Subject: Cylinder for our lane-shift tables

Hello,

We rent conveyor modules to packing halls. One module shifts a loaded table 75 mm between two lanes. For it we need a double-acting rodless pneumatic cylinder with an 80 mm bore, the size that our valves are matched to. Crews change every few weeks. They leave flow controls open and jam tables, and the units come back full of carton dust. Our workshop overhauls them between hires.

We take 600 a year and aim to pay at most €1,100 each.

Thrust must be 3,016 N at 6 bar, before friction. The supply is filtered air at 1.5 to 8 bar, and the halls run from -10 to +60 °C. The carriage carries 255 kg: 2,500 N pressing down anywhere between its outermost top threads, up to 10 mm off the centre line. A jammed table may hold back the full thrust at 8 bar, at the height of the carriage's top. Duty is ten strokes a minute, two shifts a day. The empty carriage should reach 2 m/s; a loaded shift may take one second. The cylinder must stop itself at both ends.

It has to fit a space 580 mm long, 145 mm wide and 195 mm high, and weigh no more than 19 kg, because one person changes it.

These connections are fixed:
- Two G1/2 ports in one end face, 34 mm apart, for studs to ISO 1179. The other end stands against a wall. Some halls hose up from the side, so we need that choice at the same end.
- M8 slot nuts underneath in two rows 72 mm apart, and four M12 threads on a 72 mm square in each end face.
- On the carriage's top, four M12 threads in line, 115 and 230 mm apart. Through its sides, M12 bolts 60 and 180 mm apart, 16 mm below the top.
- Our cylinder switches, which need a slot with a 5.2 mm mouth, 6.5 mm wide inside and 4.6 mm deep.

Regards,
Rental fleet engineering

The designer's answer:

**1. What a jammed, off-centre table does to the carriage**

The bore gives 503 N per bar: 3,016 N at 6 bar and 4,021 N at 8 bar. The carriage's top ends up 109 mm above the bore axis. The worst case adds two pitching moments:
- payload at the outer thread: 2,500 N × 0.115 m = 288 Nm
- jammed table at 8 bar: 4,021 N × 0.109 m = 438 Nm

Together they make 726 Nm. A load 10 mm off centre adds 25 Nm of roll.

**2. A slotted barrel that is also the guide**

A magnetic coupling needs no slot, but it would have to hold more than 4,021 N through the tube wall. If a jam breaks it loose, the load is stranded. I therefore connect piston and carriage through a slot.

Separate rails with rolling carriages would carry more roll, but they add ground parts that dust can reach, and the price aim counts against them. The barrel does the guiding instead. Two acetal rings, 254 mm apart on the piston, run in the greased bore. The worst ring carries 726 / 0.254 + 1,250 = 4.1 kN, or 1.8 MPa over its 79.85 × 29 mm bearing face.

The length follows: 333 mm of piston, 75 mm of stroke, and 73 mm at each end for damper, boss and cap. That makes 554 mm.

**3. A barrel light enough to lift, stiff enough at the slot**

A solid 130 mm square around the bore would weigh 14.9 kg (11,870 mm² × 464 mm × 2.7 g/cm³). The hollow profile is estimated at 8.6 kg, and the 6.3 kg between them would break the 19 kg limit. The barrel is extruded in 6063-T6, with ribs forming a truss around the bore. I estimate that the slot opens 0.6 mm at 8 bar, still to be measured. Nut slots, switch slots and air duct come with the extrusion. A bridge across the slot is milled out, then a broach sizes bore and band seat together.

**4. The web through the slot**

The yoke is extruded in 6061-T6 and milled. Its 6.8 mm web passes an 8.2 mm neck. At the row of peg holes the web takes 4,021 × 0.055 + 288 = 509 Nm of pitch, which is 32 MPa. Roll adds 30 MPa and the direct load 3 MPa, so about 66 MPa nominal against a fatigue strength near 96 MPa. Thrust reverses at every stroke, so the web's ends run out on a 22 mm radius and its roots have 2.5 mm.

Two 16 mm dowels, 80 mm apart, join yoke and piston. The worst one carries 10.7 kN, or about 30 MPa on the piston's holes (16 × 22.6 mm). Both pieces are reamed together to 15.97 mm. Aluminium outgrows the steel dowel by only 0.008 mm at 60 °C, so the joint stays tight.

**5. Two bands that part around the web**

- The sealing band is extruded polyurethane. It snaps into the slot from inside and dips 13 mm through the piston on 106 mm bends.
- The cover band is 0.3 mm spring steel, held down by magnet strips. It arches over the yoke's floor on 179 mm bends, at about 160 MPa.
- Acetal wedges part the bands. Their pads, 0.2 mm from the slot's walls, take the roll: 25 Nm / 0.054 m = 463 N, or 0.35 MPa.
- Acetal shoes on the piston press the sealing band home again.
- Sprung pressers lay the cover band down and wipe it. A skirt stands 0.5 mm above the barrel and keeps out coarse dust.

**6. Stopping when the flow control is left open**

A 25 mm cushion would leave 50 mm of free run. At 6 bar the drive puts in 3,016 N × 0.075 m = 226 J over the stroke. Taking that up in 25 mm needs a mean of about 21 bar in the chamber.

So each cap carries a 30 mm spigot that stays in the piston's lip seal for the whole stroke, with 8 mm to spare. All exhaust from around the spigot leaves past a needle, which opens about 8 mm² a turn. Its head has two pin holes, since a slot would let any crew with a screwdriver open it. The price is that the needle governs the entire move, not only its end.

A polyurethane ring takes the rest. With the needle wide open the empty carriage, an estimated 4.4 kg, lands with about 5 J, or 5 × 8/6 = 6.7 J at 8 bar. Were it still at its full 2 m/s, it would bring ½ × 4.4 × 2² = 8.8 J.

A ring 5 mm thick would take only 3 J, so it is 18 mm thick. The piston meets 888 mm² of it, or 706 mm² where the 2.5 mm deep air grooves run. Under the same force it yields (2.5/706 + 15.5/888) / (2.5/706 + 2.5/888) = 3.3 times as far, and takes about 3 × 3.3 = 9.9 J.

Used up to 9 J, it allows landing at √(2 × 9 / 259) = 0.26 m/s fully loaded, and at 2 m/s empty. With the thrust at 8 bar behind the blow it gives about 6 mm. The piston has 8 mm before its bore's floor meets the spigot's tip, and the skirt has 21 mm to the cap.

The price is a softer end position. The ring's stiffness is about 2 × (4,021 N × 6 mm + 9,000 Nmm) / (6 mm)² = 1,840 N/mm, so at 6 bar the resting piston sinks 3,016 / 1,840 = 1.6 mm into it. The carriage then rests 75 + 2 × 1.6 = 78 mm apart.

**7. All air from one end**

An outside pipe of 12 mm bore needs elbows wider than the 15 mm that the width limit leaves beside the barrel, and on top it would get knocked. The far chamber is fed by a 12 mm duct inside the profile.

The feed cap has two cross galleries, each open at the end face and plugged at both sides, so a plug can change places with a hose. The end ports have 32 mm seats and 17 mm of thread, for the 14 mm that an ISO 1179 stud needs.

Both caps are gravity die cast in A356 from one die and differ only in machining. At 600 of each a year that serves the price, and milling them from solid does not.

**8. The table's connection**

A milled 6061-T6 bar lies between the yoke's cheeks and holds the M12 threads. One 20 mm stainless cross pin secures it, and an M8 screw in the pin's groove locks the pin. A damaged thread costs a bar, not a yoke, and the bar lifts out to free the cover band.

**9. Making the rest**

- Turned: piston, spigots, needles, guide rings, cross pin.
- Moulded in acetal: wedges, shoes, driver ends, pressers, skirt. Their curved and hollow shapes would need long milling.
- Moulded in polyurethane: cup seals and dampers. Moulded in ABS: cap inserts.
- Laser cut or sawn steel, zinc plated: band clamps.
- Coiled from stainless wire: presser springs.
- Bought: screws, nuts, dowels, plugs, O-rings, cushion seals and magnets. Two neodymium blocks in the piston work the switches.

There are no cables in the cylinder. Valve and hoses stay outside.

**10. Assembly**

1. Glue the magnet strips beside the slot.
2. Ream yoke and piston as a pair, mark them and wash them.
3. Fit rings, magnets, seals and shoes to the piston. Press the wedges to the web, then press in the dowels.
4. Slide the carriage into the greased barrel while threading the sealing band.
5. Fit out the caps, place the duct O-rings, and screw on each cap with four M12 screws.
6. Clamp the sealing band, then lay and clamp the cover band.
7. Snap on the skirt. Lower the bar with its ends and pressers, pin it and lock it.
8. Snap in the inserts, test for leaks and set the needles.

For service, a hook through the adjuster hole lifts an insert. With bar, skirt and straps off, the cover band comes free. Sealing band and piston seals need a cap off. Yoke and piston stay together as a pair.

**11. Check against the brief**

| Target | Verdict |
|---|---|
| 80 mm bore, 3,016 N at 6 bar | Met, before friction |
| 75 mm stroke | To be measured: 75 mm between the dampers, but about 78 mm between the resting positions at 6 bar. If the lanes do not allow that, the dampers must be made thicker before release |
| 1.5 to 8 bar, -10 to +60 °C | To be tested, above all friction at 1.5 bar |
| 2,500 N at the outer thread, 10 mm off centre, table jammed | To be tested; 66 MPa nominal in the web, with higher local peaks at its roots and peg holes |
| Ten strokes a minute, two shifts | To be tested for fatigue, and for band wear in fine carton dust |
| 2 m/s empty, stopping itself | To be tested: 8.8 J at the full 2 m/s against an estimated 9.9 J in the damper. Before release a wide-open landing at 8 bar and 60 °C, where polyurethane is softer, must show that the dampers hold and that the piston stays clear of the spigot's tip, 8 mm away; if it does not, the spigots must be shortened |
| Loaded shift in 1 s | To be tested; 0.5 s at a steady 0.15 m/s |
| 580 × 145 × 195 mm | Met: 554 × 130 × 174 mm |
| 19 kg | 17.5 kg estimated, to be weighed |
| Ports, slots and M12 patterns | Met: ports 2 × 17 = 34 mm apart; nut slots and end threads at 72 mm; top threads 115 and 230 mm apart; side holes 60 and 180 mm apart, 109 - 93 = 16 mm below the top |
| Switches | Slots met: 5.2 mm mouth, 6.5 mm wide inside, 4.6 mm deep; switching to be tested |
| €1,100 | Not costed, so all pieces and the assembly must be priced before release; served by the barrel as guide and the shared cap die |

Weak spots:
- Roll is the carriage's weakest direction. The pads' 0.2 mm of play becomes about 0.4 mm at its top, and more as the slot spreads.
- A needle opened too far for the load overloads the damper. The two-pin driver therefore stays in the workshop, which sets each needle by test at 8 bar for the heaviest table of the hire; the empty carriage then reaches 2 m/s only where the needles are set for it. That stays open: the fleet must still say whether a cylinder set for a heavy table must also reach this speed when empty. A table heavier than the needles are set for still overloads the damper, and needs the needles reset or shock absorbers outside.
- After a jam, or once the air has been off, the chamber ahead of the piston is empty and no needle can brake the next stroke. The module needs a soft-start valve, and jams must be cleared with the air off.
- The closing gaps between carriage and caps can trap fingers, so the module must guard them.

design.py (build123d, millimetres) builds the pieces and their assembly, and ends with product, the parts list, where each made piece names the folder of its shop programs. Its other words: bodies: what moves as one, the first standing still; joins: how the copies of a body hold; joints: a tree, each at 0 in the pose drawn; holds_by: the pair that keeps a setting, or hand, or load; stops: copies that meet at the end of a range; order: each copy with the way it comes from, and how far; show: about six seconds of the product at work; bends: pressed aside as the other moves; in_place: wound, tied or threaded where it sits; carries: the load of its use; yearly: how many are made in a year; spec: the ratings, loads, sizes and flows of such a product; drives: what moves each axis; tools: tool points with their payload; tolerances: datums, sizes and fits that matter, by piece. Part 1 of 2:

FILE: design.py
"""Rodless pneumatic cylinder, 80 mm bore, with a narrow driver and an air cushion at each end.

Pieces of the barrel and carriage are drawn about the middle of the bore. Pieces of a cap are drawn about
the point where the bore's axis leaves the barrel, with +x pointing outward.
"""
import functools
import math

from build123d import *


# Main sizes
BORE, SQUARE, BARREL_LENGTH = 80, 130, 464
HALF, BARREL_END = SQUARE / 2, BARREL_LENGTH / 2
# The stroke leaves 21 mm between skirt and cap, and 8 before a spigot's tip; the thrust at 8 bar and a blow of 9 J together take 6.
STROKE, OVERRUN = 75, 8
CUSHION_LENGTH = 83  # sealed travel; it is longer than this stroke, so the needles govern all of it
LEAD_IN, EDGE_BREAK, DRILL_POINT = 0.5, 0.3, 140

# Threads: major diameter, pitch, tap drill
M4, M5, M8, M12 = (4, 0.7, 3.3), (5, 0.8, 4.2), (8, 1.25, 6.8), (12, 1.75, 10.2)
M14_FINE, M4_CLEAR, M5_CLEAR, M8_CLEAR = (14, 1, 13), 4.5, 5.5, 9
G_HALF, G_QUARTER = (20.955, 1.814, 19), (13.157, 1.337, 11.8)  # ISO 228 pipe threads G1/2 and G1/4

# Barrel
T_SLOT_PITCH, T_SLOT = 72, (8.5, 4, 14, 10.5)  # mouth, lip, room and depth, for M8 slot nuts
SWITCH_SLOT, SWITCH_SIDE_Z, SWITCH_TOP_Y = (5.2, 1.2, 6.5, 4.6), 20, 32  # the type 8 T-slot of cylinder switches
CLAMP_GROOVE = [(49, HALF), (53, HALF - 4), (56, HALF - 4), (57.2, HALF)]
BARREL_CORNER = 5.5
# The ribs between the hollows of each half form a truss that keeps the slot from spreading: at 8 bar it opens 0.6 mm, at 60 MPa
BORE_WALL, CELL_CORNER = 5, 2
CELLS = [[(9.5, 40), (9.5, 61), (24, 61), (24, 54.5), (41, 54.5), (43, 44), (50.5, 39), (50.5, 30), (23, 42), (14, 42)],
         [(27, 35.5), (49, 26), (54.5, 19), (54.5, 7.5), (40, -5)],
         [(60.5, 7.5), (60.5, -13), (38, -18), (40, -10.5)],
         [(38, -23), (51, -20), (49, -29), (42, -39), (29, -34)],
         [(13, -42), (21, -38), (36, -42), (27, -49), (13, -55)]]
SCREW_PITCH = 104
BARREL_THREAD = 26
DUCT, DUCT_Z = 12, -52  # carries air to the far chamber
DUCT_RING, DUCT_GROOVE = (16, 2), (19.8, 14.6, 1.5)  # in each end face; the groove's outer wall grips the ring
SLOT, REBATE_WIDTH = 9, 14.4  # under the cover band
SLOT_ROOM, SLOT_ROOM_Z = 11, 61  # the wedges' pads slide on its walls
BORE_LEAD_IN, BORE_LEAD_ANGLE = 0.8, 30  # for the seals

# Bands
COVER_WIDTH, COVER_THICK = 14, 0.3
COVER_Z = HALF - COVER_THICK
COVER_TAIL, SEALING_TAIL = 24, 39.5  # lengths inside each cap
MAGNET_STRIP = (2.5, 1.5)  # holds the cover band down
REBATE_Z = COVER_Z - MAGNET_STRIP[1]
BAND_HALF, BAND_TOP, BAND_DIP = 11, 48, 13  # sealing band
BAND_EDGE_Z = math.sqrt((BORE / 2) ** 2 - BAND_HALF ** 2)
# The slot's walls are arcs that blend into the bore. The band's feathered flanks lie on them, and ride up them as the slot spreads
FLANK_RADIUS, FLANK_ANGLE = 14, 18
NECK, NECK_Z, BAND_HEAD, BAND_GROOVE = 8.2, 46.1, 9.6, (4, 3.5)  # two ridges hold the band's split head where no air does

# Driver
DRIVER_LENGTH, DRIVER_WIDTH, DRIVER_TOP, CHEEK_Z = 320, 35, 109, 73
BAR_LENGTH, BAR_WIDTH, BAR_PLAY = 294, 20, 0.1
CROSS_Z, CROSS_HOLE, CROSS_X = 93, 12.2, (-90, -30, 30, 90)
LOAD_X = (-115, -57.5, 57.5, 115)
LOAD_THREAD, LOAD_DRILL = 18, 24
PIN, PIN_PLAY = 20, 0.04
PIN_GROOVE = 8.2  # a round groove for the lock screw, narrower than a cheek
LOCK_X, LOCK_SEAT = -12, (15, 7.5)
LOCK_LENGTH, LOCK_CLEAR_DEEP = 25, 24  # the lock screw's thread lies below the pin
END_DOWEL_X, END_DOWEL = 133, (4, 20)  # the dowel lies deep in its hole
BAND_WAY, BAND_WAY_HIGH = 15, 3.5  # the cover band's way through the driver
RAIL_Z = 66  # the yoke's underside behind the skirt; it stays clear of the barrel under every load
WEB, WEB_END = 6.8, 58
WEB_RUNOUT, WEB_ROOT = 22, 2.5  # thrust and pitch reverse in the web at every stroke, so its ends and roots are rounded
FORK_IN, FORK_OUT, FORK_Z = 24, 50, -24
WINDOW_X, WINDOW_Z, WINDOW_R = WEB_END + WEB_RUNOUT - 4, 59, 6.5  # where the cover band comes up through the yoke
SLIDER_X, SLIDER_Z, SLIDER_HIGH, SLIDER_THICK = (-40, 70), 54, 12, 1.9  # a wedge's pad, which takes the roll in the slot
PEG_X, PEG, PEG_HOLE = 25, (6.1, 3), 6  # two pegs are pressed into reamed holes of the web
WEDGE_PLAY = 0.1  # a wedge's back lies in the web's run-out, which takes the sealing band's push
WEDGE_TIP, WEDGE_PROUD, WEDGE_FLOOR = 98, 1.2, 1.8  # the wedges stand proud, and keep both bands off the yoke
CEILING_Z = BAND_TOP - BAND_DIP + WEDGE_PROUD
SEALING_RAMP = (WEB_END - 3, BORE / 2 - BAND_DIP, 128, BORE / 2)  # x and z where the band's bend begins and ends
COVER_RAMP = (WEB_END + 10, CHEEK_Z + WEDGE_PROUD, 150, COVER_Z)

# Driver ends and skirt; an outline is its half width, its x at the corners and in the middle, and its corner radius
NOSE_LOW, NOSE_HIGH = (17.5, 163.5, 168, 1), (17.1, 161.8, 164.8, 0.8)
NOSE_ROUND = 0.6
SKIRT_HIGH, SKIRT_LOW = (17.9, 163.9, 168.4, 1.4), (22.5, 168.5, 173.5, 5)
SKIRT_Z = HALF + 0.5
SKIRT_WALL, PLASTIC_WALL = 3.6, 2.2
SKIRT_SNAP, SKIRT_PLAY, SKIRT_BEAD_Z = 0.7, 0.2, CHEEK_Z - 1.6  # a bead round its top snaps into a groove under each cheek
PRESSER_X, PRESSER = 157, (14.6, 14.4, 16)
ROOM_LOW, ROOM_HIGH = (165.3, 7.6), (162.6, 7.2)  # front and half width of the presser's room
TAIL_X, TAIL_HOLE, LUG = END_DOWEL_X - 6, END_DOWEL[0] - 0.1, (1.6, 10)  # the tail is tight on its dowel
SPRING_OUTER, SPRING_WIRE, SPRING_FREE = 9.6, 0.8, 46
SPRING_Z, SPRING_PEG = HALF + 2.4, (SPRING_OUTER - 2 * SPRING_WIRE + 0.3, 2.5)  # each end coil opens over a peg and grips it
SPRING_FITTED = DRIVER_TOP - PLASTIC_WALL - SPRING_Z

# Caps
CAP_THICK, CAP_DRAFT, CAST_STOCK = 45, 1.5, 1
CAP_HALF, CAP_TOP, CAP_CORNER = 62.5, 74.5, 10.5  # at the outer face
CAP_BOTTOM = -CAP_HALF
CAP_SHOULDER, CAP_CROWN, CAP_ROUND = 56, 60.5, 2.5
PAD_LENGTH, PAD_HALF, PAD_CORNER, PAD_ROUND = 38, 36.5, 13, 1
POCKET_IN, POCKET_OUT, POCKET_HIGH, POCKET_ARC, POCKET_DRAFT = 18, 53, 30, 121, 4
POCKET_DEEP, RIB_DEEP = 10, 1
MOUNT_PITCH = 72
MOUNT_THREAD, MOUNT_DRILL = 16, 21
SIDE_CORE = (52.5, 36, 13, 10)  # y, z, width and height of a pocket in the inner face
BOTTOM_CORE, TOP_CORE = (26.5, -52, 27, 12), (35.5, 52, 11, 12)
CORE_FLOOR, CORE_DRAFT, CORE_CORNER = 30, 2, 4
SPOT_FACE, SPOT_ROUND, HEAD_SEAT = (24, 4), 1.5, (19, 16.5)
SPOT_RELIEF = 14  # blunts the knife edges where a spot face breaks out
SCREW_HOLE, CAP_SCREW_LENGTH = 13, 50
PORT_X, PORT_Z = 19, 17
PORT_THREAD, PORT_DRILL, PORT_PLUG = 17, 20, 10  # the tap's lead ends beyond the 14 of full thread that ISO 1179 asks for
PORT_SEAT = (32, 2)  # spot face for the collar and sealing ring of a G1/2 stud to ISO 1179
PLATE_THICK = 4
CHANNEL, STEM, STEP_Z, STEM_Z, CHANNEL_EDGE = 58, 24, COVER_Z - PLATE_THICK, 46.3, 1
CATCH_X, CATCH_LENGTH, CATCH_DEEP, CATCH_HIGH, CATCH_RADIUS = 31, 7, 0.6, 3, 8  # the insert snaps in here
BED_START, BED_END, BED_Z, BED_RIB = -1.5, 42, 38.4, 8  # bed of the sealing band
BOSS, BOSS_LENGTH = BORE - 0.2, 10  # centres the cap in the bore
BOSS_GROOVE, BOSS_RING = (75.2, 4), (74, 3)
GALLERY, THROAT, THROAT_Z, THROAT_END, SUPPLY_DEEP = 15, 18, 4, 22, 24
DUCT_WAY, DUCT_SLOPE, DUCT_DEEP = 11, 28, 21  # steep enough to enter the upright drilling above its plug
RISER_THREAD, RISER_PLUG = 13.5, 10  # upright drilling from the duct
RISER_Z = CAP_BOTTOM - (CAP_THICK - PORT_X) * math.tan(math.radians(CAP_DRAFT))
RISER_SPOT = (16, 1.4)
NEEDLE_Y, NEEDLE_ACCESS = -21.5, 8
NEEDLE_THREAD, NEEDLE_DRILL, NEEDLE_BORE, NEEDLE_DEEP, NEEDLE_SEAT = 13, 15, 12, 33.5, 8
NEEDLE_MOUTH = 12.9  # a lead-in under the thread takes the O-ring into the needle's bore
NEEDLE_TRAVEL, NEEDLE_LIFT = 5.5, 2  # from shut to wide open, and as it is set
NEEDLE_RING, NEEDLE_RING_Z = (9.5, 1.5), -17.5
NEEDLE_HEAD, NEEDLE_SHANK, NEEDLE_STEM, NEEDLE_TIP = 5.5, 20, 9, 5.5  # when shut, the head is still clear of the thread's run-out
NEEDLE_GROOVE, NEEDLE_PINS, NEEDLE_CONE = (9.6, 2.1), (1.8, 2.5, 4.2), 20  # pin holes: diameter, depth and pitch, for the workshop's driver
SEAT_Z = STEP_Z - NEEDLE_DEEP - (NEEDLE_BORE - NEEDLE_SEAT) / 2 / math.tan(math.radians(DRILL_POINT / 2))
BYPASS, BYPASS_FROM, BYPASS_TO = 8, Vector(-BOSS_LENGTH, -10, 27.5), Vector(PORT_X, NEEDLE_Y, 31.7)  # from the chamber to the needle
SPIGOT, SPIGOT_BORE, SPIGOT_SEAT, SPIGOT_PRESS = 30, 18, (28, 12), 0.06
SPIGOT_NOSE = (28, 4)  # tip and length of its lead-in
DAMPER, DAMPER_THICK, DAMPER_HOLE = 50, 18, SPIGOT_SEAT[0] - 0.5  # polyurethane of 95 Shore A
DAMPER_GROOVE, DAMPER_GROOVES = (7, 2.5), 4  # let the air reach the whole piston while it rests there
PLATE_X, PLATE_HALF, PLATE_NOTCH, PLATE_CORNER = (3, 41.5), 25.5, 7, 2  # band clamps
CLAMP_X, CLAMP_Y, CLAMP_SCREW_LENGTH, CLAMP_THREAD, CLAMP_DRILL = 33, 19, 12, 10, 13
BLOCK, BAND_SQUEEZE, SET_SCREW_LENGTH = (10, 23, 8), 1, 16
STRAP, STRAP_X, STRAP_PITCH, STRAP_SCREW_LENGTH = (19, 12, 2), 14, 9, 8
STRAP_HOLES, COVER_HOLE = [STRAP_X - STRAP_PITCH / 2, STRAP_X + STRAP_PITCH / 2], 5.5  # the band's wide holes let its slack be set
INSERT_TOP, INSERT_WALL, INSERT_PLAY, INSERT_COLLAR = 74.8, 2, 0.15, 7
BARB = (0.5, 1.2, 30)  # how far it stands out, its lead-in's height, and the slope of its back, by which a hook lifts the insert
BARB_SLIT = 1.2  # frees a tongue of the wall for each barb
TICKS, TICK_STEP, TICK_RADIUS = 7, 22, 7.2

# Piston
PISTON_FACE = BARREL_END - BOSS_LENGTH - DAMPER_THICK - STROKE / 2
PISTON_BODY, PISTON_LAND, PISTON_NOSE = 76, 79, 72
TONGUE, SHOULDER_X = FORK_IN - 0.4, WEB_END + 0.2
DOWEL, DOWEL_X, DOWEL_Z = (16, FORK_OUT), 40, -3
# Yoke and piston leave the mill with pilot holes, and are reamed as a pair to P7, which still grips the m6 dowels at 60 C
DOWEL_PILOT, DOWEL_HOLE = DOWEL[0] - 0.08, DOWEL[0] - 0.03
RING_X, RING_WIDTH, RING_SEAT, RING_PLAY = 127, 30, 74.6, 0.15
SEAL_X, SEAL_WIDTH, SEAL_SEAT, SEAL_LENGTH = 147.5, 9, 68, 8.4
SEAL_TAB, SEAL_TAB_Z = (2.8, 5.8, 3.2), 36.5  # on the seal's heel; it keeps the seal's ribs under the band's edges
SEAL_NOTCH = (SEAL_TAB[1] + 0.2, SEAL_TAB_Z - SEAL_TAB[2] / 2 - 0.2)  # width and floor
CUSHION_BORE, CUSHION_MOUTH, CUSHION_GROOVE, CUSHION_WALL, CUSHION_LIP = 32, 36, (40, 7.5), 2.5, 4
SPIGOT_TIP = -(BOSS_LENGTH + DAMPER_THICK + CUSHION_LIP + CUSHION_LENGTH + SPIGOT_NOSE[1])
CUSHION_FLOOR = BARREL_END + SPIGOT_TIP - STROKE / 2 - OVERRUN
TROUGH, TROUGH_END, TROUGH_Z, TROUGH_CORNER = 24, SEAL_X - 3, 23, 4.5  # holds the two band shoes
SHOE_PLAY, SHOE_PEG_X, SHOE_PEG, SHOE_PEG_HOLE = 0.15, (20, 56), (4.1, 4), (4, 5.5)
SHOE_END_PLAY = 0.7  # room for the acetal to grow from its pegs, up to 60 C
SHOE_RAMP = (SEALING_RAMP[0], SEALING_RAMP[1] - 0.5, SEALING_RAMP[2], (BORE - RING_PLAY) / 2)  # its crest is as high as the guide ring
SHOE_CELLS, SHOE_CELL, SHOE_ROOF = (68, 87, 106, 125), 17, 3.2  # where its hollows begin, their length, and the wall over them
RING_GAP = TROUGH + 0.2  # the shoe stands in it, and keeps it under the slot
# Poled along the bore, both the same way: 4.8 mT along the top slots and 6 along the side slots, where a switch needs 2.8
MAGNET, MAGNET_AT, MAGNET_PLAY, MAGNET_CORNER = (25, 15, 10), (82, 17.5, 17.5), 0.1, 4.5

BELOW = (Align.CENTER, Align.CENTER, Align.MAX)
ABOVE = (Align.CENTER, Align.CENTER, Align.MIN)
SIDES = (1, -1)


def tan(degrees):
    return math.tan(math.radians(degrees))


def square(pitch):
    return [(a * pitch / 2, b * pitch / 2) for a in SIDES for b in SIDES]


def both_sides(points):
    """A half outline and its mirror image."""
    return [*points, *[(-u, v) for u, v in reversed(points)]]


def polygon(points, mode=Mode.ADD):
    """Draws the points in the open sketch, anticlockwise whichever way they are listed."""
    area = sum(a[0] * b[1] - a[1] * b[0] for a, b in zip(points, [*points[1:], points[0]]))
    return Polygon(*(points if area > 0 else points[::-1]), align=None, mode=mode)


def facing(origin, normal):
    return Plane(origin=origin, z_dir=normal)


def turned(points, axis=Axis.Z):
    """A round body: points are (radius, z) about Z, or (x, radius) about X."""
    with BuildPart() as body:
        with BuildSketch(Plane.XZ):
            polygon(points)
        revolve(axis=axis)
    return body.part


def drilled(d, depth, lead=0.0, point=DRILL_POINT):
    """A hole from z = 0 down, with its lead-in and the drill's point."""
    return turned([(0, 1), (d / 2 + lead, 1), *[(d / 2 + lead, 0)] * (lead > 0), (d / 2, -lead), (d / 2, -depth), (0, -depth - d / 2 / tan(point / 2))])


def tapped(thread, length, depth, lead=0.0):
    return drilled(thread[0], length, lead, 180) + drilled(thread[2], depth)


def drafted_box(x0, x1, half, z0, z1, draft=0.6):
    """A block that narrows from z0 to z1."""
    lean = abs(z1 - z0) * tan(draft)
    with BuildPart() as block:
        with Locations(facing(((x0 + x1) / 2, 0, z0), (0, 0, z1 - z0)).location * Rot(90, 0, 0)):
            Wedge(x1 - x0, abs(z1 - z0), 2 * half, lean, lean, x1 - x0 - lean, 2 * half - lean, align=(Align.CENTER, Align.MIN, Align.CENTER))
    return block.part


def ramp_radius(x0, z0, x1, z1):
    return ((x1 - x0) ** 2 + (z1 - z0) ** 2) / (4 * (z1 - z0))


def ramp(x0, z0, x1, z1, lift=0.0):
    """Five points on the two arcs of a band's S-bend, lift above its line."""
    radius, angle = ramp_radius(x0, z0, x1, z1), 2 * math.atan(abs(z1 - z0) / (x1 - x0))
    first = [(x0 + abs(radius - lift) * math.sin(a), z0 + radius - (radius - lift) * math.cos(a)) for a in (0, angle / 2, angle)]
    second = [(x1 - abs(radius + lift) * math.sin(a), z1 - radius + (radius + lift) * math.cos(a)) for a in (angle / 2, 0)]
    return first + second


def band_line(bend, end, lift=0.0):
    """A band's path from cap to cap, in x and z."""
    p = ramp(*bend, lift)
    with BuildLine() as line:
        Line((-p[0][0], p[0][1]), p[0])
        for side in SIDES:
            q = [(side * x, z) for x, z in p]
            ThreePointArc(*q[:3])
            ThreePointArc(*q[2:])
            Line(q[4], (side * end, q[4][1]))
    return line.wire()


def beyond_band(bend, end, lift, z):
    """The area between a band's path and the height z."""
    with BuildSketch() as area:
        with BuildLine():
            add(band_line(bend, end, lift))
            Polyline((end, bend[3] + lift), (end, z), (-end, z), (-end, bend[3] + lift))
        make_face()
    return area.sketch


def undercut_slot(at, mouth, lip, room, depth):
    """A slot in the face at +HALF, as (along the face, height) points."""
    half = [(mouth / 2 + 0.4, HALF), (mouth / 2, HALF - 0.4), (mouth / 2, HALF - lip), (room / 2, HALF - lip), (room / 2, HALF - depth)]
    return [(at + u, v) for u, v in both_sides(half)]


def flank(y):
    """The point at y on the arc that joins the bore to the slot."""
    centre = Vector(0, BORE / 2 + FLANK_RADIUS).rotate(Axis.Z, -FLANK_ANGLE)
    return y, centre.Y - math.sqrt(FLANK_RADIUS ** 2 - (centre.X - y) ** 2)


def bore_section():
    """Bore, band seat, slot and rebate in y and z."""
    blend, step = flank(BORE / 2 * math.sin(math.radians(FLANK_ANGLE))), (SLOT_ROOM - SLOT) / 2
    with BuildSketch() as bore:
        with BuildLine():
            ThreePointArc(blend, flank(NECK), flank(NECK / 2))
            Polyline(flank(NECK / 2), (NECK / 2, NECK_Z), (SLOT_ROOM / 2, NECK_Z + (SLOT_ROOM - NECK) / 2), (SLOT_ROOM / 2, SLOT_ROOM_Z),
                     (SLOT / 2, SLOT_ROOM_Z + step), (SLOT / 2, REBATE_Z), (REBATE_WIDTH / 2, REBATE_Z), (REBATE_WIDTH / 2, HALF))
            mirror(about=Plane.YZ)
            Line((-REBATE_WIDTH / 2, HALF), (REBATE_WIDTH / 2, HALF))
            ThreePointArc(blend, (0, -BORE / 2), (-blend[0], blend[1]))
        make_face()
    return bore.sketch


@functools.cache
def barrel_section():
    """The extrusion in y and z."""
    with BuildSketch() as hollows:
        for cell in CELLS:
            polygon(cell)
        Circle(BORE / 2 + BORE_WALL, mode=Mode.SUBTRACT)
        fillet(hollows.vertices(), CELL_CORNER)
        mirror(about=Plane.YZ)
    with BuildSketch() as slots:
        for side in SIDES:
            polygon([(v, u) for u, v in undercut_slot(side * T_SLOT_PITCH / 2, *T_SLOT)])
            polygon([(u, side * v) for u, v in CLAMP_GROOVE])
            polygon([(v, side * u) for u, v in CLAMP_GROOVE])
        polygon([(u, -v) for u, v in undercut_slot(T_SLOT_PITCH / 2, *T_SLOT)])
        polygon([(v, u) for u, v in undercut_slot(SWITCH_SIDE_Z, *SWITCH_SLOT)])
        polygon(undercut_slot(SWITCH_TOP_Y, *SWITCH_SLOT))
        mirror(about=Plane.YZ)
    with BuildSketch() as section:
        RectangleRounded(SQUARE, SQUARE, BARREL_CORNER)
        add(slots.sketch, mode=Mode.SUBTRACT)
        add(hollows.sketch, mode=Mode.SUBTRACT)
        add(bore_section(), mode=Mode.SUBTRACT)
        with Locations((0, DUCT_Z)):
            Circle(DUCT / 2, mode=Mode.SUBTRACT)
        with Locations(*square(SCREW_PITCH)):
            Circle(M12[2] / 2, mode=Mode.SUBTRACT)
    return section.sketch


def make_barrel():
    with BuildPart() as barrel:
        extrude(Plane.YZ * barrel_section(), BARREL_END, both=True)
        for side in SIDES:
            with Locations(facing((side * BARREL_END, 0, 0), (side, 0, 0))):
                Cone(BORE / 2 - BORE_LEAD_IN, BORE / 2 + BORE_LEAD_IN, 2 * BORE_LEAD_IN / tan(BORE_LEAD_ANGLE), align=BELOW, mode=Mode.SUBTRACT)
                with Locations(*square(SCREW_PITCH)):
                    Hole(M12[0] / 2, BARREL_THREAD)
            with BuildSketch(facing((side * BARREL_END, 0, DUCT_Z), (side, 0, 0))):
                Circle(DUCT_GROOVE[0] / 2)
                Circle(DUCT_GROOVE[1] / 2, mode=Mode.SUBTRACT)
            extrude(amount=-DUCT_GROOVE[2], mode=Mode.SUBTRACT)
    return barrel.part


def cap_pocket(deep, y0, y1, inset=0.0):
    """Part of the lens-shaped recess in a cap's outer face."""
    with BuildPart() as pocket:
        with BuildSketch() as lens:
            with Locations(((y0 + y1) / 2, 0)):
                Rectangle(y1 - y0, SQUARE)
            for side in SIDES:
                with Locations((0, side * (POCKET_HIGH - POCKET_ARC))):
                    Circle(POCKET_ARC - inset, mode=Mode.INTERSECT)
            fillet(lens.vertices(), 3)
        extrude(amount=deep + CAST_STOCK, taper=POCKET_DRAFT)
    return Plane((CAP_THICK + CAST_STOCK, 0, 0), x_dir=(0, 1, 0), z_dir=(-1, 0, 0)) * pocket.part


def cap_block(stock=0.0):
    """The cap's outside, which grows toward the barrel by the draft; stock lengthens it at both faces."""
    grow = (CAP_THICK + stock) * tan(CAP_DRAFT)
    half, bottom, top, crown = CAP_HALF + grow, CAP_BOTTOM - grow, CAP_TOP + grow, CAP_CROWN + grow
    with BuildPart() as block:
        with BuildSketch() as outline:
            with BuildLine():
                Polyline((-half, CAP_SHOULDER), (-half, bottom), (half, bottom), (half, CAP_SHOULDER))
                for side in SIDES:
                    TangentArc((side * half, CAP_SHOULDER), (side * crown, top), tangent=(0, 1))
                Line((-crown, top), (crown, top))
            make_face()
            fillet(outline.vertices().group_by(Axis.Y)[-1], CAP_ROUND + grow)
            fillet(outline.vertices().group_by(Axis.Y)[0], CAP_CORNER + grow)
        extrude(amount=CAP_THICK + 2 * stock, taper=CAP_DRAFT)
    return Plane.YZ.offset(-stock) * block.part


def cap_pads(x, half_width, edge=0.0):
    """The raised port faces on both sides, from x outward, with their edges rounded to that radius."""
    root, tip = PAD_HALF - x * tan(CAP_DRAFT), PAD_HALF - PAD_LENGTH * tan(CAP_DRAFT)
    with BuildPart() as pads:
        with BuildSketch(Plane.XZ) as pad:
            polygon([(x, -root), (PAD_LENGTH, -tip), (PAD_LENGTH, tip), (x, root)])
            fillet(pad.vertices().group_by(Axis.X)[-1], PAD_CORNER)
        extrude(amount=half_width, both=True)
        if edge:
            fillet([e for e in pads.edges() if abs(e.center().Y) > half_width - edge and e.center().X > x + edge], edge)
    return pads.part


@functools.cache
def cap_recess():
    """Two pockets and the sunken rib between them."""
    with BuildPart() as recess:
        add(cap_pocket(POCKET_DEEP, POCKET_IN, POCKET_OUT))
        fillet(recess.edges().group_by(Axis.X)[0], 1.5)
        mirror(about=Plane.XZ)
        add(cap_pocket(RIB_DEEP, -POCKET_IN - 8, POCKET_IN + 8, 0.15))
    return recess.part


@functools.cache
def cap_cores():
    """Pockets in the inner face, which keep the casting's walls even."""
    y, z, *size = SIDE_CORE
    with BuildPart() as cores:
        with BuildSketch():
            for y, z, *size in (SIDE_CORE, (y, -z, *size), BOTTOM_CORE, TOP_CORE):
                with Locations((y, z), (-y, z)):
                    RectangleRounded(*size, CORE_CORNER)
        extrude(amount=CORE_FLOOR + CAST_STOCK, taper=CORE_DRAFT)
    return Plane.YZ.offset(-CAST_STOCK) * cores.part


def spot_face():
    with BuildPart() as spot:
        Cylinder(SPOT_FACE[0] / 2, SPOT_FACE[1], align=BELOW)
        fillet(spot.edges().group_by(Axis.Z)[0], SPOT_ROUND)
    return spot.part


def spot_reliefs():
    """Where a spot face breaks out of the cap: the screw's y and z, and the way out in degrees from +y."""
    screws = square(SCREW_PITCH)
    return [*[(y, z, 0 if y > 0 else 180) for y, z in screws], *[(y, z, -90) for y, z in screws if z < 0]]


@functools.cache
def cap_common():
    """All that both caps share; they come from one die."""
    boss_mid = -BOSS_LENGTH / 2
    with BuildPart() as cap:
        add([cap_block(), cap_pads(0, HALF, PAD_ROUND)])
        add(cap_recess(), mode=Mode.SUBTRACT)
        # Channel for the insert, with the bed of the sealing band and a catch on each side
        with BuildSketch(Plane.YZ):
            polygon(both_sides([(STEM / 2, STEM_Z), (STEM / 2, STEP_Z), (CHANNEL / 2, STEP_Z), (CHANNEL / 2, CAP_TOP + 5)]))
        extrude(amount=CAP_THICK, mode=Mode.SUBTRACT)
        chamfer([e for e in cap.edges() if abs(abs(e.center().Y) - CHANNEL / 2) < 0.01 and e.center().Z > CAP_TOP], CHANNEL_EDGE)
        with BuildSketch(Plane.XY.offset(BOSS / 2)):
            RectangleRounded(2 * BED_END, STEM, BED_RIB / 2)
        extrude(amount=STEM_Z - BOSS / 2, mode=Mode.SUBTRACT)
        with BuildSketch(Plane.XY.offset(STEP_Z)):
            with Locations((CATCH_X, 0)):
                RectangleRounded(CATCH_LENGTH + 2 * CATCH_RADIUS, CHANNEL + 2 * CATCH_DEEP, CATCH_RADIUS)
        extrude(amount=CATCH_HIGH, mode=Mode.SUBTRACT)
        # Boss with its O-ring groove
        add(turned([(0, 0), (0, BOSS / 2), (boss_mid + BOSS_GROOVE[1] / 2, BOSS / 2), (boss_mid + BOSS_GROOVE[1] / 2, BOSS_GROOVE[0] / 2),
                    (boss_mid - BOSS_GROOVE[1] / 2, BOSS_GROOVE[0] / 2), (boss_mid - BOSS_GROOVE[1] / 2, BOSS / 2),
                    (LEAD_IN - BOSS_LENGTH, BOSS / 2), (-BOSS_LENGTH, BOSS / 2 - LEAD_IN), (-BOSS_LENGTH, 0)], Axis.X))
        add(cap_cores(), mode=Mode.SUBTRACT)
        # Two lanes in the bed take the band's lips
        with BuildSketch(Plane.XY.offset(BED_Z)):
            with Locations(*[((BED_START + BED_END) / 2, side * (STEM + BED_RIB) / 4) for side in SIDES]):
                SlotOverall(BED_END - BED_START, (STEM - BED_RIB) / 2)
        extrude(amount=BOSS / 2 - BED_Z, mode=Mode.SUBTRACT)
        # Assembly screws and mounting threads
        with Locations(Plane.YZ.offset(CAP_THICK)):
            with Locations(*square(SCREW_PITCH)):
                add(spot_face(), mode=Mode.SUBTRACT)
                CounterBoreHole(SCREW_HOLE / 2, HEAD_SEAT[0] / 2, HEAD_SEAT[1], CAP_THICK)
            for y, z, way in spot_reliefs():
                with Locations(Pos(y, z) * Rot(0, 0, way)):
                    Box(SPOT_FACE[0], SPOT_RELIEF, SPOT_FACE[1], align=(Align.MIN, Align.CENTER, Align.MAX), mode=Mode.SUBTRACT)
            with Locations(*square(MOUNT_PITCH)):
                add(tapped(M12, MOUNT_THREAD, MOUNT_DRILL), mode=Mode.SUBTRACT)
        # Spigot seat, and the throat from it to the upper gallery
        with Locations(facing((-BOSS_LENGTH, 0, 0), (-1, 0, 0))):
            add(drilled(*SPIGOT_SEAT, LEAD_IN, 180), mode=Mode.SUBTRACT)
        with Locations(facing((0, 0, THROAT_Z), (-1, 0, 0))):
            add(drilled(THROAT, THROAT_END), mode=Mode.SUBTRACT)
        # Way from the duct
        with Locations(facing((0, 0, DUCT_Z), (-1, 0, -tan(DUCT_SLOPE)))):
            add(drilled(DUCT_WAY, DUCT_DEEP, point=118), mode=Mode.SUBTRACT)
            Cylinder(DUCT_WAY / 2, DUCT_WAY / 2, align=ABOVE, mode=Mode.SUBTRACT)
        # Cushion bypass, needle bore and seat
        with Locations(facing(BYPASS_FROM, BYPASS_FROM - BYPASS_TO)):
            add(drilled(BYPASS, (BYPASS_TO - BYPASS_FROM).length, point=118), mode=Mode.SUBTRACT)
            Cylinder(BYPASS / 2, BYPASS / 2, align=ABOVE, mode=Mode.SUBTRACT)
        with Locations((PORT_X, NEEDLE_Y, STEP_Z)):
            add([tapped(M14_FINE, NEEDLE_THREAD, NEEDLE_DRILL), drilled(NEEDLE_BORE, NEEDLE_DEEP), drilled(NEEDLE_SEAT, STEP_Z - PORT_Z)], mode=Mode.SUBTRACT)
            add(drilled(NEEDLE_MOUTH, NEEDLE_DRILL, point=2 * BORE_LEAD_ANGLE), mode=Mode.SUBTRACT)
        with Locations(*[(CLAMP_X, side * CLAMP_Y, STEP_Z) for side in SIDES]):
            add(tapped(M5, CLAMP_THREAD, CLAMP_DRILL), mode=Mode.SUBTRACT)
    return cap.part


def gallery(z):
    """A cross drilling with a G1/2 port at each end."""
    with BuildPart() as way:
        with Locations((PORT_X, 0, z)):
            Cylinder(GALLERY / 2, SQUARE, rotation=(90, 0, 0))
        with Locations(*[facing((PORT_X, side * HALF, z), (0, side, 0)) for side in SIDES]):
            add(tapped(G_HALF, PORT_THREAD, PORT_DRILL, LEAD_IN))
    return way.part


def riser(z):
    """The upright drilling from the underside up to z, tapped G1/4 for its plug."""
    with BuildPart() as way:
        with Locations(facing((PORT_X, 0, RISER_Z), (0, 0, -1))):
            add([drilled(*RISER_SPOT, point=180), tapped(G_QUARTER, RISER_THREAD, z - RISER_Z)])
    return way.part


def make_feed_cap():
    with BuildPart() as cap:
        add(cap_common())
        add([gallery(PORT_Z), gallery(-PORT_Z), riser(-PORT_Z)], mode=Mode.SUBTRACT)
        # The two open G1/2 supply ports in the rib
        with Locations(*[facing((CAP_THICK - PORT_SEAT[1], 0, side * PORT_Z), (1, 0, 0)) for side in SIDES]):
            Cylinder(PORT_SEAT[0] / 2, PORT_SEAT[1], align=ABOVE, mode=Mode.SUBTRACT)
            add([tapped(G_HALF, PORT_THREAD, PORT_DRILL, EDGE_BREAK), drilled(GALLERY, SUPPLY_DEEP)], mode=Mode.SUBTRACT)
    return cap.part


def make_far_cap():
    with BuildPart() as cap:
        add(cap_common())
        add([gallery(PORT_Z), riser(0)], mode=Mode.SUBTRACT)
    return cap.part


def insert_shell(inset=0.0):
    """The insert's hood, or with inset the room inside it."""
    with BuildPart() as hood:
        add(drafted_box(0.1 + inset, CAP_THICK - inset, CHANNEL / 2 - INSERT_PLAY - inset, STEP_Z, INSERT_TOP - inset))
        if inset:
            fillet(hood.edges().group_by(Axis.Z)[-1], 1)
        else:
            fillet([e for e in hood.edges().group_by(Axis.Z)[-1] if abs(e.center().Y) < 1], 3)
            fillet([e for e in hood.edges() if abs(e.center().Y) > CHANNEL / 2 - 1 and e.center().Z > STEP_Z + 1], 1.5)
    return hood.part


def insert_window():
    """The notch through which the cover band enters."""
    with BuildPart() as notch:
        with BuildSketch(Plane.YZ):
            polygon(both_sides([(COVER_WIDTH / 2 + 0.8, STEP_Z), (COVER_WIDTH / 2 + 0.4, HALF + 0.3)]))
        extrude(amount=INSERT_WALL + 1)
    return notch.part


def insert_slits():
    """A slit on each side of each barb, from the rim up to the roof."""
    with BuildPart() as slits:
        with Locations(*[(CATCH_X + way * (CATCH_LENGTH + BARB_SLIT) / 2, side * (CHANNEL - INSERT_WALL) / 2) for way in SIDES for side in SIDES]):
            add(drafted_box(-BARB_SLIT / 2 - 0.1, BARB_SLIT / 2 + 0.1, INSERT_WALL, STEP_Z, INSERT_TOP - INSERT_WALL - 1))
    return slits.part


def make_cap_insert():
    edge = CHANNEL / 2 - INSERT_PLAY
    with BuildPart() as insert:
        add(insert_shell())
        add([insert_shell(INSERT_WALL), insert_window()], mode=Mode.SUBTRACT)
        add(drafted_box(CAP_THICK - INSERT_WALL, CAP_THICK, STEM / 2 - INSERT_PLAY, STEP_Z, STEM_Z + 0.1))
        with BuildSketch(Plane.YZ.offset(CATCH_X)):  # barbs
            tip, back = edge + BARB[0], STEP_Z + CATCH_HIGH - (BARB[0] - INSERT_PLAY) / tan(BARB[2])
            root = (edge - 0.2, back + (BARB[0] + 0.2) / tan(BARB[2]))
            polygon([(edge - 1, STEP_Z), (edge, STEP_Z), (tip, STEP_Z + BARB[1]), (tip, back), root, (edge - 1, root[1])])
            mirror(about=Plane.YZ)
        extrude(amount=CATCH_LENGTH / 2, both=True)
        add(insert_slits(), mode=Mode.SUBTRACT)
        # Collar that leads the pin driver to the needle, tied to the wall, and the ticks round it
        roof, foot = INSERT_TOP - 1, INSERT_TOP - INSERT_COLLAR
        add(Pos(0, NEEDLE_Y - 5) * drafted_box(PORT_X - 3, PORT_X + 3, 1.5, roof, foot, 2))
        with Locations((PORT_X, NEEDLE_Y, roof)):
            Cone(NEEDLE_ACCESS / 2 + 1.2, NEEDLE_ACCESS / 2 + 1.4, roof - foot, align=BELOW)
        with Locations((PORT_X, NEEDLE_Y, INSERT_TOP)):
            Cone(NEEDLE_ACCESS / 2 - 0.1, NEEDLE_ACCESS / 2, INSERT_COLLAR, align=BELOW, mode=Mode.SUBTRACT)
            with PolarLocations(TICK_RADIUS, TICKS, 62, TICKS * TICK_STEP):
                Box(1.8, 0.7, 0.3, align=BELOW, mode=Mode.SUBTRACT)
    return insert.part


@functools.cache
def yoke_section(stock=0.0):
    """The extrusion in y and z: fork, web, rails and cheeks."""
    side, groove = DRIVER_WIDTH / 2, SKIRT_SNAP + SKIRT_PLAY
    ceiling = [(4, CEILING_Z), (5.6, CEILING_Z - 1.6), (5.6, CEILING_Z - 3.8), (FORK_IN / 2, 27)]
    fork = [(FORK_IN / 2, FORK_Z + 1), (FORK_IN / 2 + 1, FORK_Z), (FORK_OUT / 2, FORK_Z), (FORK_OUT / 2, 29.5), (9, 38.7), (6.5, 40.7), (WEB / 2, 44.4)]
    rail = [(WEB / 2, RAIL_Z), (side, RAIL_Z), (side, SKIRT_BEAD_Z - 0.1 - groove), (side - groove, SKIRT_BEAD_Z - 0.1), (side - groove, CHEEK_Z), (side, CHEEK_Z)]
    cheek = [(side, DRIVER_TOP), (BAR_WIDTH / 2 - stock, DRIVER_TOP), (BAR_WIDTH / 2 - stock, CHEEK_Z + stock)]
    with BuildSketch() as section:
        polygon(both_sides([*ceiling, *fork, *rail, *cheek]))
        fillet([v for v in section.vertices() if abs(v.X) > side - 0.1 and not RAIL_Z < v.Y < DRIVER_TOP], 0.5)
        fillet([v for v in section.vertices() if abs(v.X) < WEB / 2 + 0.1], WEB_ROOT)
    return section.sketch


def beyond_web(inset=0.0):
    """The area beyond one end of the web and under the yoke's floor, in x and z."""
    with BuildSketch() as area:
        with Locations((WEB_END + inset, RAIL_Z - inset)):
            RectangleRounded(DRIVER_LENGTH, SQUARE, WEB_RUNOUT - inset, align=(Align.MIN, Align.MAX))
    return area.sketch


def make_driver_yoke():
    with BuildPart() as yoke:
        extrude(Plane.YZ * yoke_section(), DRIVER_LENGTH / 2, both=True)
        chamfer([e for e in yoke.edges().filter_by(Axis.X).group_by(Axis.Z)[-1] if abs(e.center().Y) < BAR_WIDTH / 2 + 0.1], EDGE_BREAK)
        for side in SIDES:
            # Web and fork are cut back to the middle, and the floor is opened for the cover band
            extrude(Plane((0, 0, 0), x_dir=(side, 0, 0), z_dir=(0, -side, 0)) * beyond_web(), FORK_OUT, both=True, mode=Mode.SUBTRACT)
            with BuildSketch(Plane.XY.offset(WINDOW_Z)):
                with Locations((side * (WINDOW_X + DRIVER_LENGTH / 2), 0)):
                    RectangleRounded(DRIVER_LENGTH, BAND_WAY, WINDOW_R)
            extrude(amount=CHEEK_Z - WINDOW_Z, mode=Mode.SUBTRACT)
        with Locations(*[Plane.XZ * Pos(side * PEG_X, SLIDER_Z) for side in SIDES]):
            Hole(PEG_HOLE / 2, WEB)
        for side in SIDES:
            for d, places in ((CROSS_HOLE, CROSS_X), (PIN, [0])):
                with Locations(*[facing((x, side * DRIVER_WIDTH / 2, CROSS_Z), (0, side, 0)) for x in places]):
                    add(drilled(d, DRIVER_WIDTH / 2, EDGE_BREAK, 180), mode=Mode.SUBTRACT)
            with Locations(*[facing((way * DOWEL_X, side * FORK_OUT / 2, DOWEL_Z), (0, side, 0)) for way in SIDES]):
                add(drilled(DOWEL_HOLE, FORK_OUT / 2, LEAD_IN, 180), mode=Mode.SUBTRACT)
    return yoke.part


def make_driver_bar():
    width = BAR_WIDTH - BAR_PLAY
    with BuildPart() as bar:
        with Locations((0, 0, CHEEK_Z)):
            Box(BAR_LENGTH, width, DRIVER_TOP - CHEEK_Z, align=ABOVE)
            chamfer(bar.edges().filter_by(Axis.X), EDGE_BREAK)
            Box(BAR_LENGTH, BAND_WAY, BAND_WAY_HIGH, align=ABOVE, mode=Mode.SUBTRACT)
        with Locations(*[Plane.XZ * Pos(x, CROSS_Z) for x in CROSS_X]):
            Hole(CROSS_HOLE / 2, width)
        with Locations(facing((0, width / 2, CROSS_Z), (0, 1, 0))):
            add(drilled(PIN, width, EDGE_BREAK, 180), mode=Mode.SUBTRACT)
        with Locations(*[(x, 0, DRIVER_TOP) for x in LOAD_X]):
            add(tapped(M12, LOAD_THREAD, LOAD_DRILL), mode=Mode.SUBTRACT)
        with Locations((LOCK_X, 0, DRIVER_TOP)):
            CounterBoreHole(M8[0] / 2, LOCK_SEAT[0] / 2, LOCK_SEAT[1], DRIVER_TOP - CHEEK_Z)
            add(drilled(M8_CLEAR, LOCK_CLEAR_DEEP), mode=Mode.SUBTRACT)
        with Locations(*[(side * END_DOWEL_X, 0, DRIVER_TOP) for side in SIDES]):
            add(drilled(END_DOWEL[0], DRIVER_TOP - CHEEK_Z, EDGE_BREAK), mode=Mode.SUBTRACT)
    return bar.part


def make_driver_pin():
    with BuildPart() as pin:
        Cylinder((PIN - PIN_PLAY) / 2, DRIVER_WIDTH)
        chamfer(pin.edges().filter_by(GeomType.CIRCLE), EDGE_BREAK)
        Torus(abs(LOCK_X), PIN_GROOVE / 2, mode=Mode.SUBTRACT)
    return pin.part


def driver_outline(z, half, corner, middle, radius, start=None):
    """An outline with bowed ends at height z; with start, only what lies beyond that x."""
    with BuildSketch(Plane.XY.offset(z)) as outline:
        with BuildLine():
            ThreePointArc((corner, -half), (middle, 0), (corner, half))
            if start:
                Polyline((corner, half), (start, half), (start, -half), (corner, -half))
            else:
                ThreePointArc((-corner, -half), (-middle, 0), (-corner, half))
                for side in SIDES:
                    Line((-corner, side * half), (corner, side * half))
        make_face()
        fillet([v for v in outline.vertices() if abs(v.X) > corner - 0.01], radius)
    return outline.sketch


def end_room():
    """The hollow of a driver end, which guides the presser."""
    back = PRESSER_X - PRESSER[0] / 2 - 0.25
    with BuildPart() as room:
        for z, x0, x1, half in ((CHEEK_Z, back, *ROOM_LOW), (DRIVER_TOP - PLASTIC_WALL, back + 0.4, *ROOM_HIGH)):
            with BuildSketch(Plane.XY.offset(z)):
                with Locations(((x0 + x1) / 2, 0)):
                    RectangleRounded(x1 - x0, 2 * half, 0.6)
        loft(ruled=True)
    return room.part


def wing_rooms():
    """The hollows behind a driver end's two wings."""
    inner, outer = BAR_WIDTH / 2, DRIVER_WIDTH / 2 - PLASTIC_WALL
    with BuildPart() as rooms:
        for z, draft, near, far in ((CHEEK_Z, 0, 164.3, 162.4), (DRIVER_TOP - 6, 0.4, 161.9, 161)):
            back = DRIVER_LENGTH / 2 - 1 + draft
            with BuildSketch(Plane.XY.offset(z)):
                polygon([(back, inner + draft), (near, inner + draft), (far, outer - draft), (back, outer - draft)])
        loft(ruled=True)
        mirror(about=Plane.XZ)
    return rooms.part


def spring_peg():
    """A hollow peg with a lead-in, which grips a spring's end coil."""
    r, high = SPRING_PEG[0] / 2, SPRING_PEG[1]
    return turned([(r - 1.5, 0), (r, 0), (r, high - 0.8), (r - 0.4, high), (r - 1.4, high)])


def make_driver_end():
    back = DRIVER_LENGTH / 2 + 0.05
    with BuildPart() as end:
        loft([driver_outline(CHEEK_Z, *NOSE_LOW, back), driver_outline(DRIVER_TOP, *NOSE_HIGH, back + 0.35)], ruled=True)
        fillet([e for e in end.edges().group_by(Axis.Z)[-1] if e.center().X > back + 0.5], NOSE_ROUND)
        add(drafted_box(BAR_LENGTH / 2 + 0.1, back + 1.5, BAR_WIDTH / 2 - 0.1, CHEEK_Z, DRIVER_TOP, 0.55))
        # Tail that is pinned under the bar, and a lug that carries the skirt along
        add(drafted_box(TAIL_X, BAR_LENGTH / 2 + 1, BAND_WAY / 2 - 0.2, CHEEK_Z, CHEEK_Z + BAND_WAY_HIGH - 0.3, 1))
        add(drafted_box(ROOM_LOW[0], ROOM_LOW[0] + LUG[0], LUG[1] / 2, CHEEK_Z, RAIL_Z + 1, 1))
        add([end_room(), wing_rooms()], mode=Mode.SUBTRACT)
        with Locations((END_DOWEL_X, 0, CHEEK_Z)):
            Hole(TAIL_HOLE / 2, BAND_WAY_HIGH)
        with Locations(facing((PRESSER_X, 0, DRIVER_TOP - PLASTIC_WALL), (0, 0, -1))):
            add(spring_peg())
    return end.part


def skirt_room():
    """The skirt's inside, which narrows over a lead-in to the bead."""
    bead, lead = DRIVER_WIDTH / 2 - SKIRT_SNAP, SKIRT_SNAP + SKIRT_PLAY
    corner, middle = SKIRT_HIGH[1] - 1, SKIRT_HIGH[2] - 1
    with BuildPart() as room:
        loft([driver_outline(SKIRT_Z, *[v - SKIRT_WALL for v in SKIRT_LOW[:3]], 2),
              driver_outline(SKIRT_BEAD_Z - lead, bead + lead, corner + 0.3, middle + 0.3, 0.8),
              driver_outline(SKIRT_BEAD_Z, bead + 0.03, corner + 0.05, middle + 0.05, 0.55),
              driver_outline(CHEEK_Z - 0.1, bead, corner, middle, 0.5)], ruled=True)
    return room.part


def make_wiper_skirt():
    with BuildPart() as skirt:
        loft([driver_outline(SKIRT_Z, *SKIRT_LOW), driver_outline(CHEEK_Z - 0.1, *SKIRT_HIGH)], ruled=True)
        add(skirt_room(), mode=Mode.SUBTRACT)
    return skirt.part


def presser_room():
    with BuildPart() as room:
        add(drafted_box(-5.4, 5.4, 5.4, PRESSER[2], SPRING_Z - HALF))
        with Locations((0, 0, SPRING_Z - HALF)):
            add(spring_peg(), mode=Mode.SUBTRACT)
    return room.part


def make_band_presser():
    """Its round heel lays the cover band down, and its sharp front edge wipes the band in any mounting position."""
    with BuildPart() as presser:
        add(drafted_box(-PRESSER[0] / 2, PRESSER[0] / 2, PRESSER[1] / 2, PRESSER[2], 0))
        fillet(presser.edges().group_by(Axis.Z)[0].sort_by(Axis.X)[0], 3)
        add(presser_room(), mode=Mode.SUBTRACT)
    return presser.part


def make_presser_spring():
    with BuildPart() as spring:
        with BuildSketch():
            Circle(SPRING_OUTER / 2)
            Circle(SPRING_OUTER / 2 - SPRING_WIRE, mode=Mode.SUBTRACT)
        extrude(amount=SPRING_FITTED)
    return spring.part

def wedge_outline():
    """The wedge between the two bands in x and z; its back follows the web's run-out, and clears the yoke's window."""
    notch = WINDOW_X + WINDOW_R - 2.5
    with BuildSketch() as area:
        add(beyond_web(WEDGE_PLAY))
        polygon([(notch, 0), (BARREL_END, 0), (BARREL_END, CROSS_Z), (notch, CROSS_Z)])
        Rectangle(2 * WEDGE_TIP, 2 * CROSS_Z, mode=Mode.INTERSECT)
        add(beyond_band(SEALING_RAMP, BARREL_END, BAND_TOP - BORE / 2, -HALF), mode=Mode.SUBTRACT)
        add(beyond_band(COVER_RAMP, BARREL_END, 0, SQUARE), mode=Mode.SUBTRACT)
        fillet(area.vertices().group_by(Axis.X)[-1], 8)
        heel, *_, crest = area.vertices().sort_by(Axis.Y)
        fillet([heel, crest], 3)
        fillet(area.vertices().sort_by_distance((notch, RAIL_Z))[0], 1)
    return area.sketch


def make_band_wedge():
    """Parts the bands at one end of the web. Its pad lies along one face of the web and slides on the slot's wall."""
    hollow = offset(wedge_outline(), -PLASTIC_WALL)
    with BuildPart() as cup:
        extrude(wedge_outline(), WEB, dir=(0, 0, 1), taper=0.6)
        extrude(Plane.XY.offset(WEDGE_FLOOR) * hollow, WEB, dir=(0, 0, 1), taper=-0.6, mode=Mode.SUBTRACT)
    face = Plane.XZ.offset(-WEB / 2)
    with BuildPart() as wedge:
        add(face * cup.part)
        with BuildSketch(face):
            with Locations((sum(SLIDER_X) / 2, SLIDER_Z)):
                RectangleRounded(SLIDER_X[1] - SLIDER_X[0], SLIDER_HIGH, 3)
        extrude(amount=-SLIDER_THICK)
        r, high = PEG[0] / 2, PEG[1]
        with Locations(*[face * Pos(side * PEG_X, SLIDER_Z) for side in SIDES]):
            add(turned([(r - 1.6, 0), (r, 0), (r, high - LEAD_IN), (r - EDGE_BREAK, high), (r - 1.5, high)]))
    return wedge.part


def piston_profile():
    """The outside of one half of the piston as (x, radius), from its face inward."""
    ring_in, ring_out = RING_X - RING_WIDTH / 2 - 0.1, RING_X + RING_WIDTH / 2 + 0.1
    return [(PISTON_FACE, PISTON_NOSE / 2 - 1), (PISTON_FACE - 1, PISTON_NOSE / 2), (SEAL_X + SEAL_WIDTH, PISTON_NOSE / 2), (SEAL_X + SEAL_WIDTH, SEAL_SEAT / 2),
            (SEAL_X, SEAL_SEAT / 2), (SEAL_X, PISTON_LAND / 2), (ring_out, PISTON_LAND / 2), (ring_out, RING_SEAT / 2), (ring_in, RING_SEAT / 2), (ring_in, PISTON_BODY / 2)]


def make_piston():
    """One bar from seal to seal, so that the guide rings' loads reach the yoke through two far-apart dowels."""
    groove = PISTON_FACE - CUSHION_WALL
    cushion = [(CUSHION_FLOOR, 0), (CUSHION_FLOOR, CUSHION_BORE / 2), (groove - CUSHION_GROOVE[1], CUSHION_BORE / 2), (groove - CUSHION_GROOVE[1], CUSHION_GROOVE[0] / 2),
               (groove, CUSHION_GROOVE[0] / 2), (groove, CUSHION_MOUTH / 2), (PISTON_FACE - LEAD_IN, CUSHION_MOUTH / 2), (PISTON_FACE, CUSHION_MOUTH / 2 + LEAD_IN)]
    with BuildPart() as piston:
        add(turned(both_sides([*cushion, *piston_profile()]), Axis.X))
        # Tongue for the yoke's fork, with two dowel holes
        with Locations(*[(0, side * (TONGUE + BORE) / 2, 0) for side in SIDES]):
            Box(2 * SHOULDER_X, BORE, BORE, mode=Mode.SUBTRACT)
        with Locations(*[facing((way * DOWEL_X, side * TONGUE / 2, DOWEL_Z), (0, side, 0)) for way in SIDES for side in SIDES]):
            add(drilled(DOWEL_HOLE, TONGUE / 2, LEAD_IN, 180), mode=Mode.SUBTRACT)
        # Trough for the band shoes, with holes for their pegs and a notch for each seal's tab
        with BuildSketch(Plane.XY.offset(TROUGH_Z)):
            RectangleRounded(2 * TROUGH_END, TROUGH, TROUGH_CORNER)
        extrude(amount=BORE / 2, mode=Mode.SUBTRACT)
        with Locations(*[(way * x, 0, TROUGH_Z) for x in SHOE_PEG_X for way in SIDES]):
            add(drilled(*SHOE_PEG_HOLE, EDGE_BREAK), mode=Mode.SUBTRACT)
        with Locations((0, 0, SEAL_NOTCH[1])):
            Box(2 * SEAL_X, SEAL_NOTCH[0], BORE / 2, align=ABOVE, mode=Mode.SUBTRACT)
        # A pocket on each side for a magnet
        for side in SIDES:
            with BuildSketch(Plane.XZ.offset(side * MAGNET_AT[1])):
                with Locations((MAGNET_AT[0], MAGNET_AT[2])):
                    RectangleRounded(MAGNET[0] + 2 * MAGNET_CORNER, MAGNET[1] + 2 * MAGNET_PLAY, MAGNET_CORNER)
            extrude(amount=side * BORE / 2, mode=Mode.SUBTRACT)
    return piston.part


def shoe_rooms():
    """The hollows under a shoe's ramp."""
    with BuildPart() as rooms:
        for x in SHOE_CELLS:
            add(drafted_box(x, min(x + SHOE_CELL, TROUGH_END - SHOE_END_PLAY - 2.8), TROUGH / 2 - 2.6, TROUGH_Z, BORE / 2, 1))
        extrude(Plane.XZ * beyond_band(SHOE_RAMP, PISTON_FACE, -SHOE_ROOF, BORE), TROUGH, both=True, mode=Mode.SUBTRACT)
    return rooms.part


def make_band_shoe():
    """Arched like the band's underside, it lifts the band by its middle and snaps it into the slot before the piston seal comes."""
    with BuildPart() as shoe:
        with BuildSketch(Plane.XY.offset(TROUGH_Z)):
            with Locations((TROUGH_END / 2, 0)):
                RectangleRounded(TROUGH_END - 2 * SHOE_END_PLAY, TROUGH - 2 * SHOE_PLAY, TROUGH_CORNER)
        extrude(amount=BORE / 2 - TROUGH_Z + 1, taper=0.6)
        with BuildSketch(Plane.YZ.offset(-PISTON_FACE), mode=Mode.PRIVATE) as above:
            with Locations((0, BORE / 2 + 6)):
                Rectangle(TROUGH + 2, 20)
            Circle(SHOE_RAMP[3], mode=Mode.SUBTRACT)
        sweep(above.sketch, Plane.XZ * band_line(SHOE_RAMP, PISTON_FACE), mode=Mode.SUBTRACT)
        add(shoe_rooms(), mode=Mode.SUBTRACT)
        r, high = SHOE_PEG[0] / 2, SHOE_PEG[1]
        with Locations(*[(x, 0, TROUGH_Z) for x in SHOE_PEG_X]):
            add(turned([(0, 0), (r, 0), (r, 1 - high), (r - EDGE_BREAK, -high), (0, -high)]))
    return shoe.part


def make_guide_ring():
    with BuildPart() as ring:
        with BuildSketch(Plane.YZ):
            Circle((BORE - RING_PLAY) / 2)
            Circle(RING_SEAT / 2, mode=Mode.SUBTRACT)
        extrude(amount=RING_WIDTH / 2, both=True)
        chamfer([e for e in ring.edges().filter_by(GeomType.CIRCLE) if e.radius > RING_SEAT / 2 + 1], LEAD_IN)
        Box(RING_WIDTH, RING_GAP, BORE, align=ABOVE, mode=Mode.SUBTRACT)
    return ring.part


def seal_hollow():
    """The groove between the lips, which the air spreads."""
    return turned([(SEAL_LENGTH, BORE / 2 - 0.6), (4, BORE / 2 - 2.4), (4, SEAL_SEAT / 2 + 2), (SEAL_LENGTH, SEAL_SEAT / 2 + 1.1)], Axis.X)


def make_piston_seal():
    seat, bore, edge = SEAL_SEAT / 2, BORE / 2, math.degrees(math.asin(2 * BAND_HALF / BORE))
    with BuildPart() as seal:
        add(turned([(0, seat), (0, bore - 0.7), (3.5, bore - 0.7), (SEAL_LENGTH - 0.8, bore + 0.6), (SEAL_LENGTH, bore + 0.4), (SEAL_LENGTH, seat - 0.3), (3.5, seat)], Axis.X))
        add(seal_hollow(), mode=Mode.SUBTRACT)
        with Locations(Plane.YZ.offset(3)):  # two ribs press the lip against the band's edges
            with PolarLocations(seat + 3, 2, 90 - edge, 4 * edge):
                Box(4.4, 1.6, 4, align=ABOVE)
        with Locations((-SEAL_TAB[0] / 2, 0, SEAL_TAB_Z)):
            Box(*SEAL_TAB)
    return seal.part


@functools.cache
def sealing_section():
    barb = NECK_Z + (BAND_HEAD - NECK) / 2
    with BuildSketch() as section:
        with BuildLine():
            Line((BAND_HALF, BAND_EDGE_Z), flank(BAND_HALF))
            ThreePointArc(flank(BAND_HALF), flank(NECK), flank(NECK / 2))
            Polyline(flank(NECK / 2), (NECK / 2, NECK_Z), (BAND_HEAD / 2, barb), (BAND_HEAD / 2, barb + 0.3), (NECK / 2 - 0.1, BAND_TOP), (0, BAND_TOP))
            mirror(about=Plane.YZ)
            ThreePointArc((-BAND_HALF, BAND_EDGE_Z), (0, BORE / 2), (BAND_HALF, BAND_EDGE_Z))
        make_face()
        with Locations((0, BAND_TOP)):
            SlotOverall(2 * BAND_GROOVE[1], BAND_GROOVE[0], rotation=90, mode=Mode.SUBTRACT)
    return section.sketch


def make_sealing_band():
    end = BARREL_END + SEALING_TAIL
    with BuildPart() as band:
        sweep(Plane.YZ.offset(-end) * sealing_section(), Plane.XZ * band_line(SEALING_RAMP, end))
    return band.part


def make_cover_band():
    end = BARREL_END + COVER_TAIL
    with BuildPart() as band:
        with BuildSketch(Plane.XZ):
            add(beyond_band(COVER_RAMP, end, COVER_THICK, 0))
            add(beyond_band(COVER_RAMP, end, 0, 0), mode=Mode.SUBTRACT)
        extrude(amount=COVER_WIDTH / 2, both=True)
        with Locations(*[(side * (BARREL_END + x), 0, HALF) for x in STRAP_HOLES for side in SIDES]):
            Hole(COVER_HOLE / 2, 1)
    return band.part


def spigot_profile():
    """The outside as (x, radius), from the tip to the end that is pressed down to the floor of its seat; the shoulder traps the damper."""
    press, shoulder, end = (SPIGOT_SEAT[0] + SPIGOT_PRESS) / 2, -BOSS_LENGTH - DAMPER_THICK, SPIGOT_SEAT[1] - BOSS_LENGTH
    return [(SPIGOT_TIP, SPIGOT_NOSE[0] / 2), (SPIGOT_TIP + SPIGOT_NOSE[1], SPIGOT / 2), (shoulder, SPIGOT / 2), (shoulder, press), (end - 1.5, press), (end, press - 0.4)]


def make_cushion_spigot():
    outside = spigot_profile()
    with BuildPart() as spigot:
        add(turned([*outside, (outside[-1][0], SPIGOT_BORE / 2), (SPIGOT_TIP, SPIGOT_BORE / 2)], Axis.X))
    return spigot.part


def needle_profile():
    """The outside as (radius, z) from the tip up, without the O-ring's groove; the head's top is at z = 0."""
    shut = SEAT_Z - (STEP_Z - NEEDLE_TRAVEL)
    on_cone = lambda d: (d / 2, shut + (d - NEEDLE_SEAT) / 2 / tan(NEEDLE_CONE))
    shank, head = NEEDLE_BORE / 2 - 0.04, M14_FINE[0] / 2
    return [on_cone(NEEDLE_TIP), on_cone(NEEDLE_STEM), (NEEDLE_STEM / 2, -NEEDLE_SHANK), (shank - 0.4, -NEEDLE_SHANK), (shank, 0.4 - NEEDLE_SHANK),
            (shank, -NEEDLE_HEAD), (head - 0.7, -NEEDLE_HEAD), (head, 0.7 - NEEDLE_HEAD), (head, 0)]
